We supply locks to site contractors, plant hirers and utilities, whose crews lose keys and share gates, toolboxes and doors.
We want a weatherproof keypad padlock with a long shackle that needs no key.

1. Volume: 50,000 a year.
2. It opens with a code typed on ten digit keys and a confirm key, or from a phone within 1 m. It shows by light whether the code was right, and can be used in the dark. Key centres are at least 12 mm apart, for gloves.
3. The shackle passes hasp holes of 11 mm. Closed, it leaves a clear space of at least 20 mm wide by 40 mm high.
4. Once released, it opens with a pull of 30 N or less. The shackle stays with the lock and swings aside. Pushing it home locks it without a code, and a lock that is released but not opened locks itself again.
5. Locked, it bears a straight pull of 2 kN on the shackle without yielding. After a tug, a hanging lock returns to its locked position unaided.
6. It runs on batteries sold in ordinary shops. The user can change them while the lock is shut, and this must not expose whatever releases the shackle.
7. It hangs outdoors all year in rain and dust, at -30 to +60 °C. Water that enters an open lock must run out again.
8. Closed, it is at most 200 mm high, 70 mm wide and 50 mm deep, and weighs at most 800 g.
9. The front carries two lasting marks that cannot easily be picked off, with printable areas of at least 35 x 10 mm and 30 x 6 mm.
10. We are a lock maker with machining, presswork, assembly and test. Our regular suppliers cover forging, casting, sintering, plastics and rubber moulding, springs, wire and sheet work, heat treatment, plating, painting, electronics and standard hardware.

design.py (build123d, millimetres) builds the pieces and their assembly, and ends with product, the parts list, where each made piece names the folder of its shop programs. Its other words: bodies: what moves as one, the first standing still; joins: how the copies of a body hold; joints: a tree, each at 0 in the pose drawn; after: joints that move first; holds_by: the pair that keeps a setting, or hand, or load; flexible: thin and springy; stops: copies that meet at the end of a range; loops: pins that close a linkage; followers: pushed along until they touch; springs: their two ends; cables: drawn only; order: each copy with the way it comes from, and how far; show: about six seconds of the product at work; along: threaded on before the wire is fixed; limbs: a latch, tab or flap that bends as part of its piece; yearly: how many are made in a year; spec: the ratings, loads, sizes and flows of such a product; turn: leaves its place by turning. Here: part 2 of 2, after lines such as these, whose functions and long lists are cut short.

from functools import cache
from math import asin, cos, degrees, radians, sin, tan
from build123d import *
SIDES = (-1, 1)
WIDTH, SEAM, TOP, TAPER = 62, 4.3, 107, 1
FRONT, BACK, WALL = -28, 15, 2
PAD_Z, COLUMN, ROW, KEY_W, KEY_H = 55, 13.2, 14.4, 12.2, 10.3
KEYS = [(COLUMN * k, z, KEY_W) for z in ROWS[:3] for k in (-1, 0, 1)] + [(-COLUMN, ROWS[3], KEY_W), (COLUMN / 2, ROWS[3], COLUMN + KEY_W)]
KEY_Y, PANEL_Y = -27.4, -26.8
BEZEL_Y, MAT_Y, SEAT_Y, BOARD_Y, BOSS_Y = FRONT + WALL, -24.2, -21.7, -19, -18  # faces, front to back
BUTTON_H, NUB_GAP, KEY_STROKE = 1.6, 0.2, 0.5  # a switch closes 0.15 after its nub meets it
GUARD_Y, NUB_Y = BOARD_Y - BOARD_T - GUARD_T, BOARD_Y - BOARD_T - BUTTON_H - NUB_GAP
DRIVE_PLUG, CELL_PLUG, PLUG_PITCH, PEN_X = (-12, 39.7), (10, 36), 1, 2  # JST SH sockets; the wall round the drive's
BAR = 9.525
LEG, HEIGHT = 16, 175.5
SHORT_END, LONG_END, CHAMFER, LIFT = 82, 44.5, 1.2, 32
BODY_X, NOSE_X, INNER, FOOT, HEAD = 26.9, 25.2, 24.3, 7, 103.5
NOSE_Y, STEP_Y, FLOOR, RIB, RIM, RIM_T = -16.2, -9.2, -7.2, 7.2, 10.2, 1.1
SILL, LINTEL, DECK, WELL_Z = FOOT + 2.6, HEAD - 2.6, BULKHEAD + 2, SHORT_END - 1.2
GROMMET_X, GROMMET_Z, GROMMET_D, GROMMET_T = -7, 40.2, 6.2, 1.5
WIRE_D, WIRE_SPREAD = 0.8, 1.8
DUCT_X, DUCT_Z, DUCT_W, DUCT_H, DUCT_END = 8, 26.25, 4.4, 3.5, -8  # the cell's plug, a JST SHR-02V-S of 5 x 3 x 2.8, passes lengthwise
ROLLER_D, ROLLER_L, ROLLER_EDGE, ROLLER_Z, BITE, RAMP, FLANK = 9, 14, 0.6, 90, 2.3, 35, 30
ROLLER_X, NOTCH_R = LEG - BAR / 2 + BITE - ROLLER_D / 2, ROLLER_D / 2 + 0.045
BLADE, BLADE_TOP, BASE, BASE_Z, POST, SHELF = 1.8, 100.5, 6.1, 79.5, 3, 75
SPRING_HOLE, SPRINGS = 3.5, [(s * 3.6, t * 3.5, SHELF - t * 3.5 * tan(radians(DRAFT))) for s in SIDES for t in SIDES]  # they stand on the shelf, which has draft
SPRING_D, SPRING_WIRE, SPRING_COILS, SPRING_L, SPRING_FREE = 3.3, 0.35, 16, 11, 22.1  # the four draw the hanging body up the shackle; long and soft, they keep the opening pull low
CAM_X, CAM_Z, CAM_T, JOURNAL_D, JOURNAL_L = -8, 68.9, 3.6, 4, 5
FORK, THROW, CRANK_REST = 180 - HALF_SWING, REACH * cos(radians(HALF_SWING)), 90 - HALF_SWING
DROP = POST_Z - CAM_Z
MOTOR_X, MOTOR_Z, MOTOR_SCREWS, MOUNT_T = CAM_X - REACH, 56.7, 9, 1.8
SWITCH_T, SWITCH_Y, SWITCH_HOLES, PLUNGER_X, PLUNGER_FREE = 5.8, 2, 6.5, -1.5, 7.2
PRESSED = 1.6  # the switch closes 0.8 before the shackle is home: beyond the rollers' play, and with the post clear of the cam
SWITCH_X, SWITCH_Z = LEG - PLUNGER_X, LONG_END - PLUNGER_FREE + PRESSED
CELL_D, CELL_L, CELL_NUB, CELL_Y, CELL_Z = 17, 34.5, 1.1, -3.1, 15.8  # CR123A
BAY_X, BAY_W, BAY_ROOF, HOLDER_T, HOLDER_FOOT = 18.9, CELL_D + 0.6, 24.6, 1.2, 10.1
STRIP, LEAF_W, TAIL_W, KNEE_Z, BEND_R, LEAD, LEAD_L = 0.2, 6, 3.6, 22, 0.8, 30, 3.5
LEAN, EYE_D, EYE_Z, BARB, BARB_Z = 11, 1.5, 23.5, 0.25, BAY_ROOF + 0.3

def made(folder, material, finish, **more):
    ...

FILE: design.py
def put(way, travel, *copies):
    return {"put": list(copies), "from": way, "travel": travel}


def copies(name, count):
    return [f"{name}-{k + 1}" for k in range(count)]


def wire(pole, *points):
    return {"d": WIRE_D, "finish": "red rubber" if pole > 0 else "black rubber", "through": [["frame", *p] for p in points]}

def drive_wire(pair, pole, *points):
    """A lead of the motor (-1) or the switch (1): from the drive's plug through the grommet to its terminal."""
    x, z = GROMMET_X + pair * WIRE_SPREAD / 2, GROMMET_Z + pole * WIRE_SPREAD / 2
    pin = DRIVE_PLUG[1] + pole * (1 + pair / 2) * PLUG_PITCH
    slack = ([DRIVE_PLUG[0] - 2, BOARD_Y + 1.5, pin], [-1, 0, 0]), ([DRIVE_PLUG[0] - 4, NOSE_Y + 2, pin], [1, 0.3, 0])
    return wire(pole, *slack, *[([x, y, z], BEHIND) for y in (STEP_Y - 1.5, FLOOR + 2)], *points)


def cell_wire(pole):
    """From the cell's plug through the duct, where both leads share a shrunk sleeve, along the holder's upper corner to a contact's eye."""
    x, y = DUCT_X + pole * PLUG_PITCH / 2, CELL_Y - BAY_W / 2 + 0.8
    return wire(pole, ([CELL_PLUG[0] + pole * PLUG_PITCH / 2, BOARD_Y + 1.5, CELL_PLUG[1] - 2], BELOW), ([x, BOARD_Y + 1.4, DECK], BELOW),
                ([x, NOSE_Y + 1, DUCT_Z - 0.6], BEHIND), ([x + pole * 2, y, EYE_Z + 0.4], [pole, 0, 0]), ([pole * (BAY_X - 3), y, EYE_Z + 0.4], [pole, 0, 0]),
                ([pole * (BAY_X - STRIP), CELL_Y, EYE_Z], [pole, 1, 0]))


AHEAD, BEHIND, ABOVE, BELOW = [0, -1, 0], [0, 1, 0], [0, 0, 1], [0, 0, -1]
RELEASE, ROLL, KEY_TILT = 2 * CRANK_REST, ROLLER_X - ROLLER_D / 2 - BLADE, degrees(asin(KEY_STROKE / (KEY_H / 2 + 0.2)))
MOTOR = {"bought": "micro metal gear motor N20, 3 V, 200 rpm", "material": "steel"}
SWITCH = {"bought": "sealed detector switch IP67, 12.8 x 6.5 x 5.8, closes after 0.8 of its 2 mm plunger travel, 0.1 A", "material": "pbt"}

product = {
    "name": "Weatherproof keypad padlock",
    "yearly": 50000,
    "pieces": {
        "Body": made("body", "zinc", "zinc", set=True),
        "Back plate": made("back_plate", "zinc", "zinc"),
        "Battery door": made("battery_door", "zinc", "zinc"),
        "Front cover": made("front_cover", "ASA", "#28282a plastic"),
        "Back cover": made("back_cover", "ASA", "#28282a plastic"),
        "Bottom cap": made("bottom_cap", "TPE", "#242426 plastic"),
        "Collar": made("collar", "rubber EPDM", "#28282a plastic"),
        "Marking plate": made("marking_plate", "aluminium 3003-H14", "aluminium"),
        "Badge": made("badge", "aluminium 3003-H14", "aluminium"),
        "Bezel": made("bezel", "PC", "#101012 plastic"),
        "Keypad": made("keypad", "silicone", "#161618 paint"),  # plasma-treated, then sprayed with heat-cured silicone ink that a laser clears where the digits light
        "Light ring": made("light_ring", "PC", "#a0d040 plastic"),  # milky, and green only while it is lit
        "Board": made("board", "FR4", "green plastic"),  # under an acrylic conformal coat; a transistor beside the cell's plug blocks a reversed cell
        "Guard": made("guard", "steel DC01", "black paint"),
        "Shackle": made("shackle", "case-hardening steel 16MnCr5", "chrome"),
        "Roller": made("roller", "case-hardening steel 16MnCr5", "nickel"),  # its pocket is packed with low-temperature grease
        "Blocker": made("blocker", "sintered steel", "nickel"),  # this and the cam are sealed with resin before plating, and greased
        "Spring": made("spring", "stainless steel 304", "stainless steel"),
        "Latch cam": made("latch_cam", "sintered steel", "nickel"),
        "Driver": made("driver", "acetal (POM)", "white plastic"),
        "Motor mount": made("motor_mount", "PA6-GF30", "black plastic"),
        "Cell holder": made("cell_holder", "ABS", "black plastic"),
        "Cell contact": made("cell_contact", "stainless spring steel 301", "nickel", flexible=True),
        "Back gasket": made("back_gasket", "silicone", "black rubber"),
        "Door gasket": made("door_gasket", "silicone", "black rubber"),
        "Grommet": made("grommet", "silicone", "black rubber"),
        "Motor": {**MOTOR, "finish": "zinc steel", "grams": 8.5,
                  "threads": [{"male": False, "d": 1.6, "pitch": 0.35, "from": [s * MOTOR_SCREWS / 2, 0, 0], "to": [s * MOTOR_SCREWS / 2, 0, -1.5]} for s in SIDES]},
        "Motor shaft": {**MOTOR, "finish": "steel", "grams": 1.5},
        "Switch": {**SWITCH, "finish": "black plastic", "grams": 0.5},
        "Switch plunger": {**SWITCH, "finish": "red plastic", "grams": 0.01},
        "Cell": {"bought": "primary lithium cell CR123A, 3 V, 1.5 Ah", "material": "nickel steel can with filling", "finish": "steel", "grams": 17},
        # The spring pin is 3.3 to 3.5 across when free, and is drawn closed up in its hole
        "Retaining pin": {"bought": "slotted spring pin ISO 8752 3 x 10, heavy duty, 6.32 kN", "material": "spring steel", "finish": "oiled spring steel", "grams": 0.4, "flexible": True},
        "Pull ribbon": {"bought": "woven polyester ribbon 10 x 0.15, 63 long", "material": "fabric", "finish": "red fabric", "grams": 0.1},
        "Bezel screw": {"bought": "TAPPING 2.2x8"},
        # The three kinds of machine screw carry a locking patch
        "Motor screw": {"bought": "ISO7045 M1.6x3"},
        "Mount screw": {"bought": "ISO7045 M2.5x8"},
        "Door screw": {"bought": "ISO7045 M2.5x8", "finish": "stainless steel"},
    },
    "bodies": {
        "frame": ["Body-1"], "driver": ["Motor shaft-1", "Driver-1"], "latch": ["Latch cam-1"], "shackle": ["Shackle-1", "Retaining pin-1"],
        "left roller": ["Roller-1"], "right roller": ["Roller-2"], "blocker": ["Blocker-1"], "plunger": ["Switch plunger-1"],
    },
    "joins": [
        ["Front cover-1", "Back cover-1", "weld"],  # ultrasonic; the ridge that melts away is left off
        ["Bottom cap-1", "Front cover-1", "snap"], ["Bottom cap-1", "Back cover-1", "snap"],
        ["Marking plate-1", "Front cover-1", "glue"], ["Badge-1", "Front cover-1", "glue"], ["Light ring-1", "Keypad-1", "snap"],
        ["Driver-1", "Motor shaft-1", "press"], ["Retaining pin-1", "Shackle-1", "press"],
        ["Body-1", "Back plate-1", "stake"], ["Body-1", "Guard-1", "stake"], ["Grommet-1", "Body-1", "snap"],
        *[[c, "Cell holder-1", "press"] for c in copies("Cell contact", 2)], ["Pull ribbon-1", "Cell holder-1", "glue"],
    ],
    "joints": [
        {"name": "motor", "type": "hinge", "on": "frame", "moves": "driver", "at": [MOTOR_X, 0, MOTOR_Z], "axis": BELOW, "range": [0, RELEASE]},
        {"name": "latch", "type": "hinge", "on": "frame", "moves": "latch", "at": [CAM_X, 0, CAM_Z], "axis": ABOVE},
        {"name": "shackle", "type": "turn-slide", "on": "frame", "moves": "shackle", "at": [LEG, 0, HEAD], "axis": ABOVE,
         "range": {"slide": [0, LIFT], "turn": [-180, 180]}, "after": {"motor": RELEASE, "shackle.slide": LIFT}, "holds_by": ["Collar-2", "Shackle-1"]},
        # The rollers also turn, and the left one lies free in its pocket while the short leg is out
        {"name": "left roller", "type": "slide", "on": "frame", "moves": "left roller", "at": [-ROLLER_X, 0, ROLLER_Z], "axis": [1, 0, 0], "range": [0, ROLL]},
        {"name": "right roller", "type": "slide", "on": "frame", "moves": "right roller", "at": [ROLLER_X, 0, ROLLER_Z], "axis": [-1, 0, 0], "range": [0, ROLL]},
        {"name": "blocker", "type": "slide", "on": "frame", "moves": "blocker", "at": [0, 0, ROLLER_Z], "axis": BELOW, "range": [0, DROP]},
        {"name": "plunger", "type": "slide", "on": "frame", "moves": "plunger", "at": [LEG, SWITCH_Y, LONG_END], "axis": ABOVE, "range": [PRESSED - 2, PRESSED]},
    ],
    "loops": [{"between": ["latch", "driver"], "type": "slot", "axis": ABOVE, "along": [cos(radians(FORK)), sin(radians(FORK)), 0],
               "at": [CAM_X + THROW * cos(radians(FORK)), THROW * sin(radians(FORK)), CAM_Z + CAM_T / 2]}],
    "followers": [
        {"joint": "left roller", "between": ["Roller-1", "Shackle-1"], "toward": -1},
        {"joint": "right roller", "between": ["Roller-2", "Shackle-1"], "toward": -1},
        {"joint": "blocker", "between": ["Blocker-1", "Roller-2"], "toward": -1},
        {"joint": "plunger", "between": ["Switch plunger-1", "Shackle-1"], "toward": 1},
    ],
    "stops": [
        *[{"joint": "motor", "at": at, "between": ["Driver-1", "Latch cam-1"]} for at in (0, RELEASE)],
        {"joint": "shackle.slide", "at": 0, "between": ["Shackle-1", "Body-1"]},
        {"joint": "shackle.slide", "at": LIFT, "between": ["Retaining pin-1", "Back plate-1"]},
    ],
    "limbs": [{"name": f"key {k}", "of": "Keypad-1", "box": [[x - w / 2 - 0.2, KEY_Y - 0.5, z - KEY_H / 2 - 0.2], [x + w / 2 + 0.2, NUB_Y + 0.1, z + KEY_H / 2 + 0.2]],
               "at": [x, MAT_Y, z + KEY_H / 2 + 0.2], "axis": [1, 0, 0], "range": [0, KEY_TILT], **({"with": ["Light ring-1"]} if w > KEY_W else {})}
              for k, (x, z, w) in enumerate(KEYS, 1)],
    "springs": [{"copy": c, "from": ["frame", [x, y, z]], "to": ["blocker", [x, y, z + SPRING_L]]} for c, (x, y, z) in zip(copies("Spring", 4), SPRINGS)],

    "cables": [
        *[drive_wire(-1, s, ([-12.2, s * 2, 36], [-0.2, 0, -1]), ([MOTOR_X + 0.9, s * 4, MOTOR_Z - 25.8], [-1, 0, 0])) for s in SIDES],
        *[drive_wire(1, s, ([0, RIB - 1.5, GROMMET_Z + s * WIRE_D / 2], [1, 0, 0]), ([10.7, SWITCH_Y + 2 + s * 0.6, 36], [0.5, 0, -1]),
                     ([SWITCH_X - 2.54 + s * 2.54, SWITCH_Y + 0.6, SWITCH_Z - 4.2], AHEAD)) for s in SIDES],
        *[cell_wire(s) for s in SIDES],
    ],
    # Both harnesses are made on the bench: the grommet is threaded on while it is free, and the leads are soldered and sleeved
    # before their parts go in. The plugs pass through the grommet's hole and the duct, and are plugged in as the board is laid on.
    "order": [
        {"put": ["Body-1"]},
        put(BEHIND, 20, "Grommet-1"),
        {"group": "drive", "steps": [{"put": ["Motor mount-1"]}, put(BELOW, 25, "Motor-1", "Motor shaft-1"), put(ABOVE, 15, *copies("Motor screw", 2)),
                                     put(ABOVE, 12, "Driver-1"), put(ABOVE, 10, "Latch cam-1")]},
        put(BEHIND, 20, "@drive"), put(BEHIND, 25, "Mount screw-1"), put(BEHIND, 15, "Switch-1", "Switch plunger-1"),
        {"group": "holder", "steps": [{"put": ["Cell holder-1"]}, put(BELOW, 22, *copies("Cell contact", 2)), put(BELOW, 22, "Pull ribbon-1")]},
        put(BEHIND, 25, "@holder"), put(AHEAD, 10, "Board-1"), put(AHEAD, 10, "Guard-1"),
        {"group": "keys", "steps": [{"put": ["Keypad-1"]}, put(AHEAD, 5, "Light ring-1")]},
        put(AHEAD, 10, "@keys"), put(AHEAD, 15, "Bezel-1"), put(BEHIND, 35, *copies("Bezel screw", 4)),
        put(ABOVE, 5, *copies("Collar", 2)), put(ABOVE, 70, "Shackle-1"), put(BEHIND, 18, "Retaining pin-1"),
        {"group": "wedge", "steps": [{"put": ["Blocker-1"]}, put(BELOW, 14, *copies("Spring", 4))]},
        put(BEHIND, 18, "@wedge"), put(BEHIND, 18, *copies("Roller", 2)),
        put(BEHIND, 8, "Back gasket-1"), put(BEHIND, 12, "Back plate-1"),
        put(BELOW, 20, "Cell-1"),
        {"group": "door", "steps": [{"put": ["Battery door-1"]}, put(ABOVE, 3, "Door gasket-1")]},
        put(BELOW, 5, "@door"), put(BELOW, 12, *copies("Door screw", 2)),
        put(AHEAD, 35, "Front cover-1"), put(BEHIND, 18, "Back cover-1"), put(AHEAD, 8, "Marking plate-1", "Badge-1"), put(BELOW, 8, "Bottom cap-1"),
    ],
    "show": [
        *[{"move": {f"key {k}": tilt}, "seconds": 0.15} for k in (2, 6, 7, 11) for tilt in (KEY_TILT, 0)],
        {"light": True, "seconds": 0.3}, {"move": {"motor": RELEASE}, "seconds": 0.5},
        {"move": {"shackle.slide": LIFT}, "seconds": 1}, {"move": {"shackle.turn": 120}, "seconds": 1},
        {"move": {"shackle.turn": 0}, "seconds": 1}, {"move": {"shackle.slide": 0}, "seconds": 1},
        {"move": {"motor": 0}, "seconds": 0.6}, {"light": False, "seconds": 0.3},
    ],
    "spec": {"volts": 3, "size": [WIDTH, BACK - FRONT, HEIGHT], "grams": 690,
             "work": [{"drive": "motor", "by": "motor", "out": "latch", "travel": 40, "newtons": 20, "rated": 15}],
             "loads": [{"on": "Shackle-1", "newtons": 2000, "way": ABOVE, "at": [0, 0, HEIGHT - BAR]}]},
}
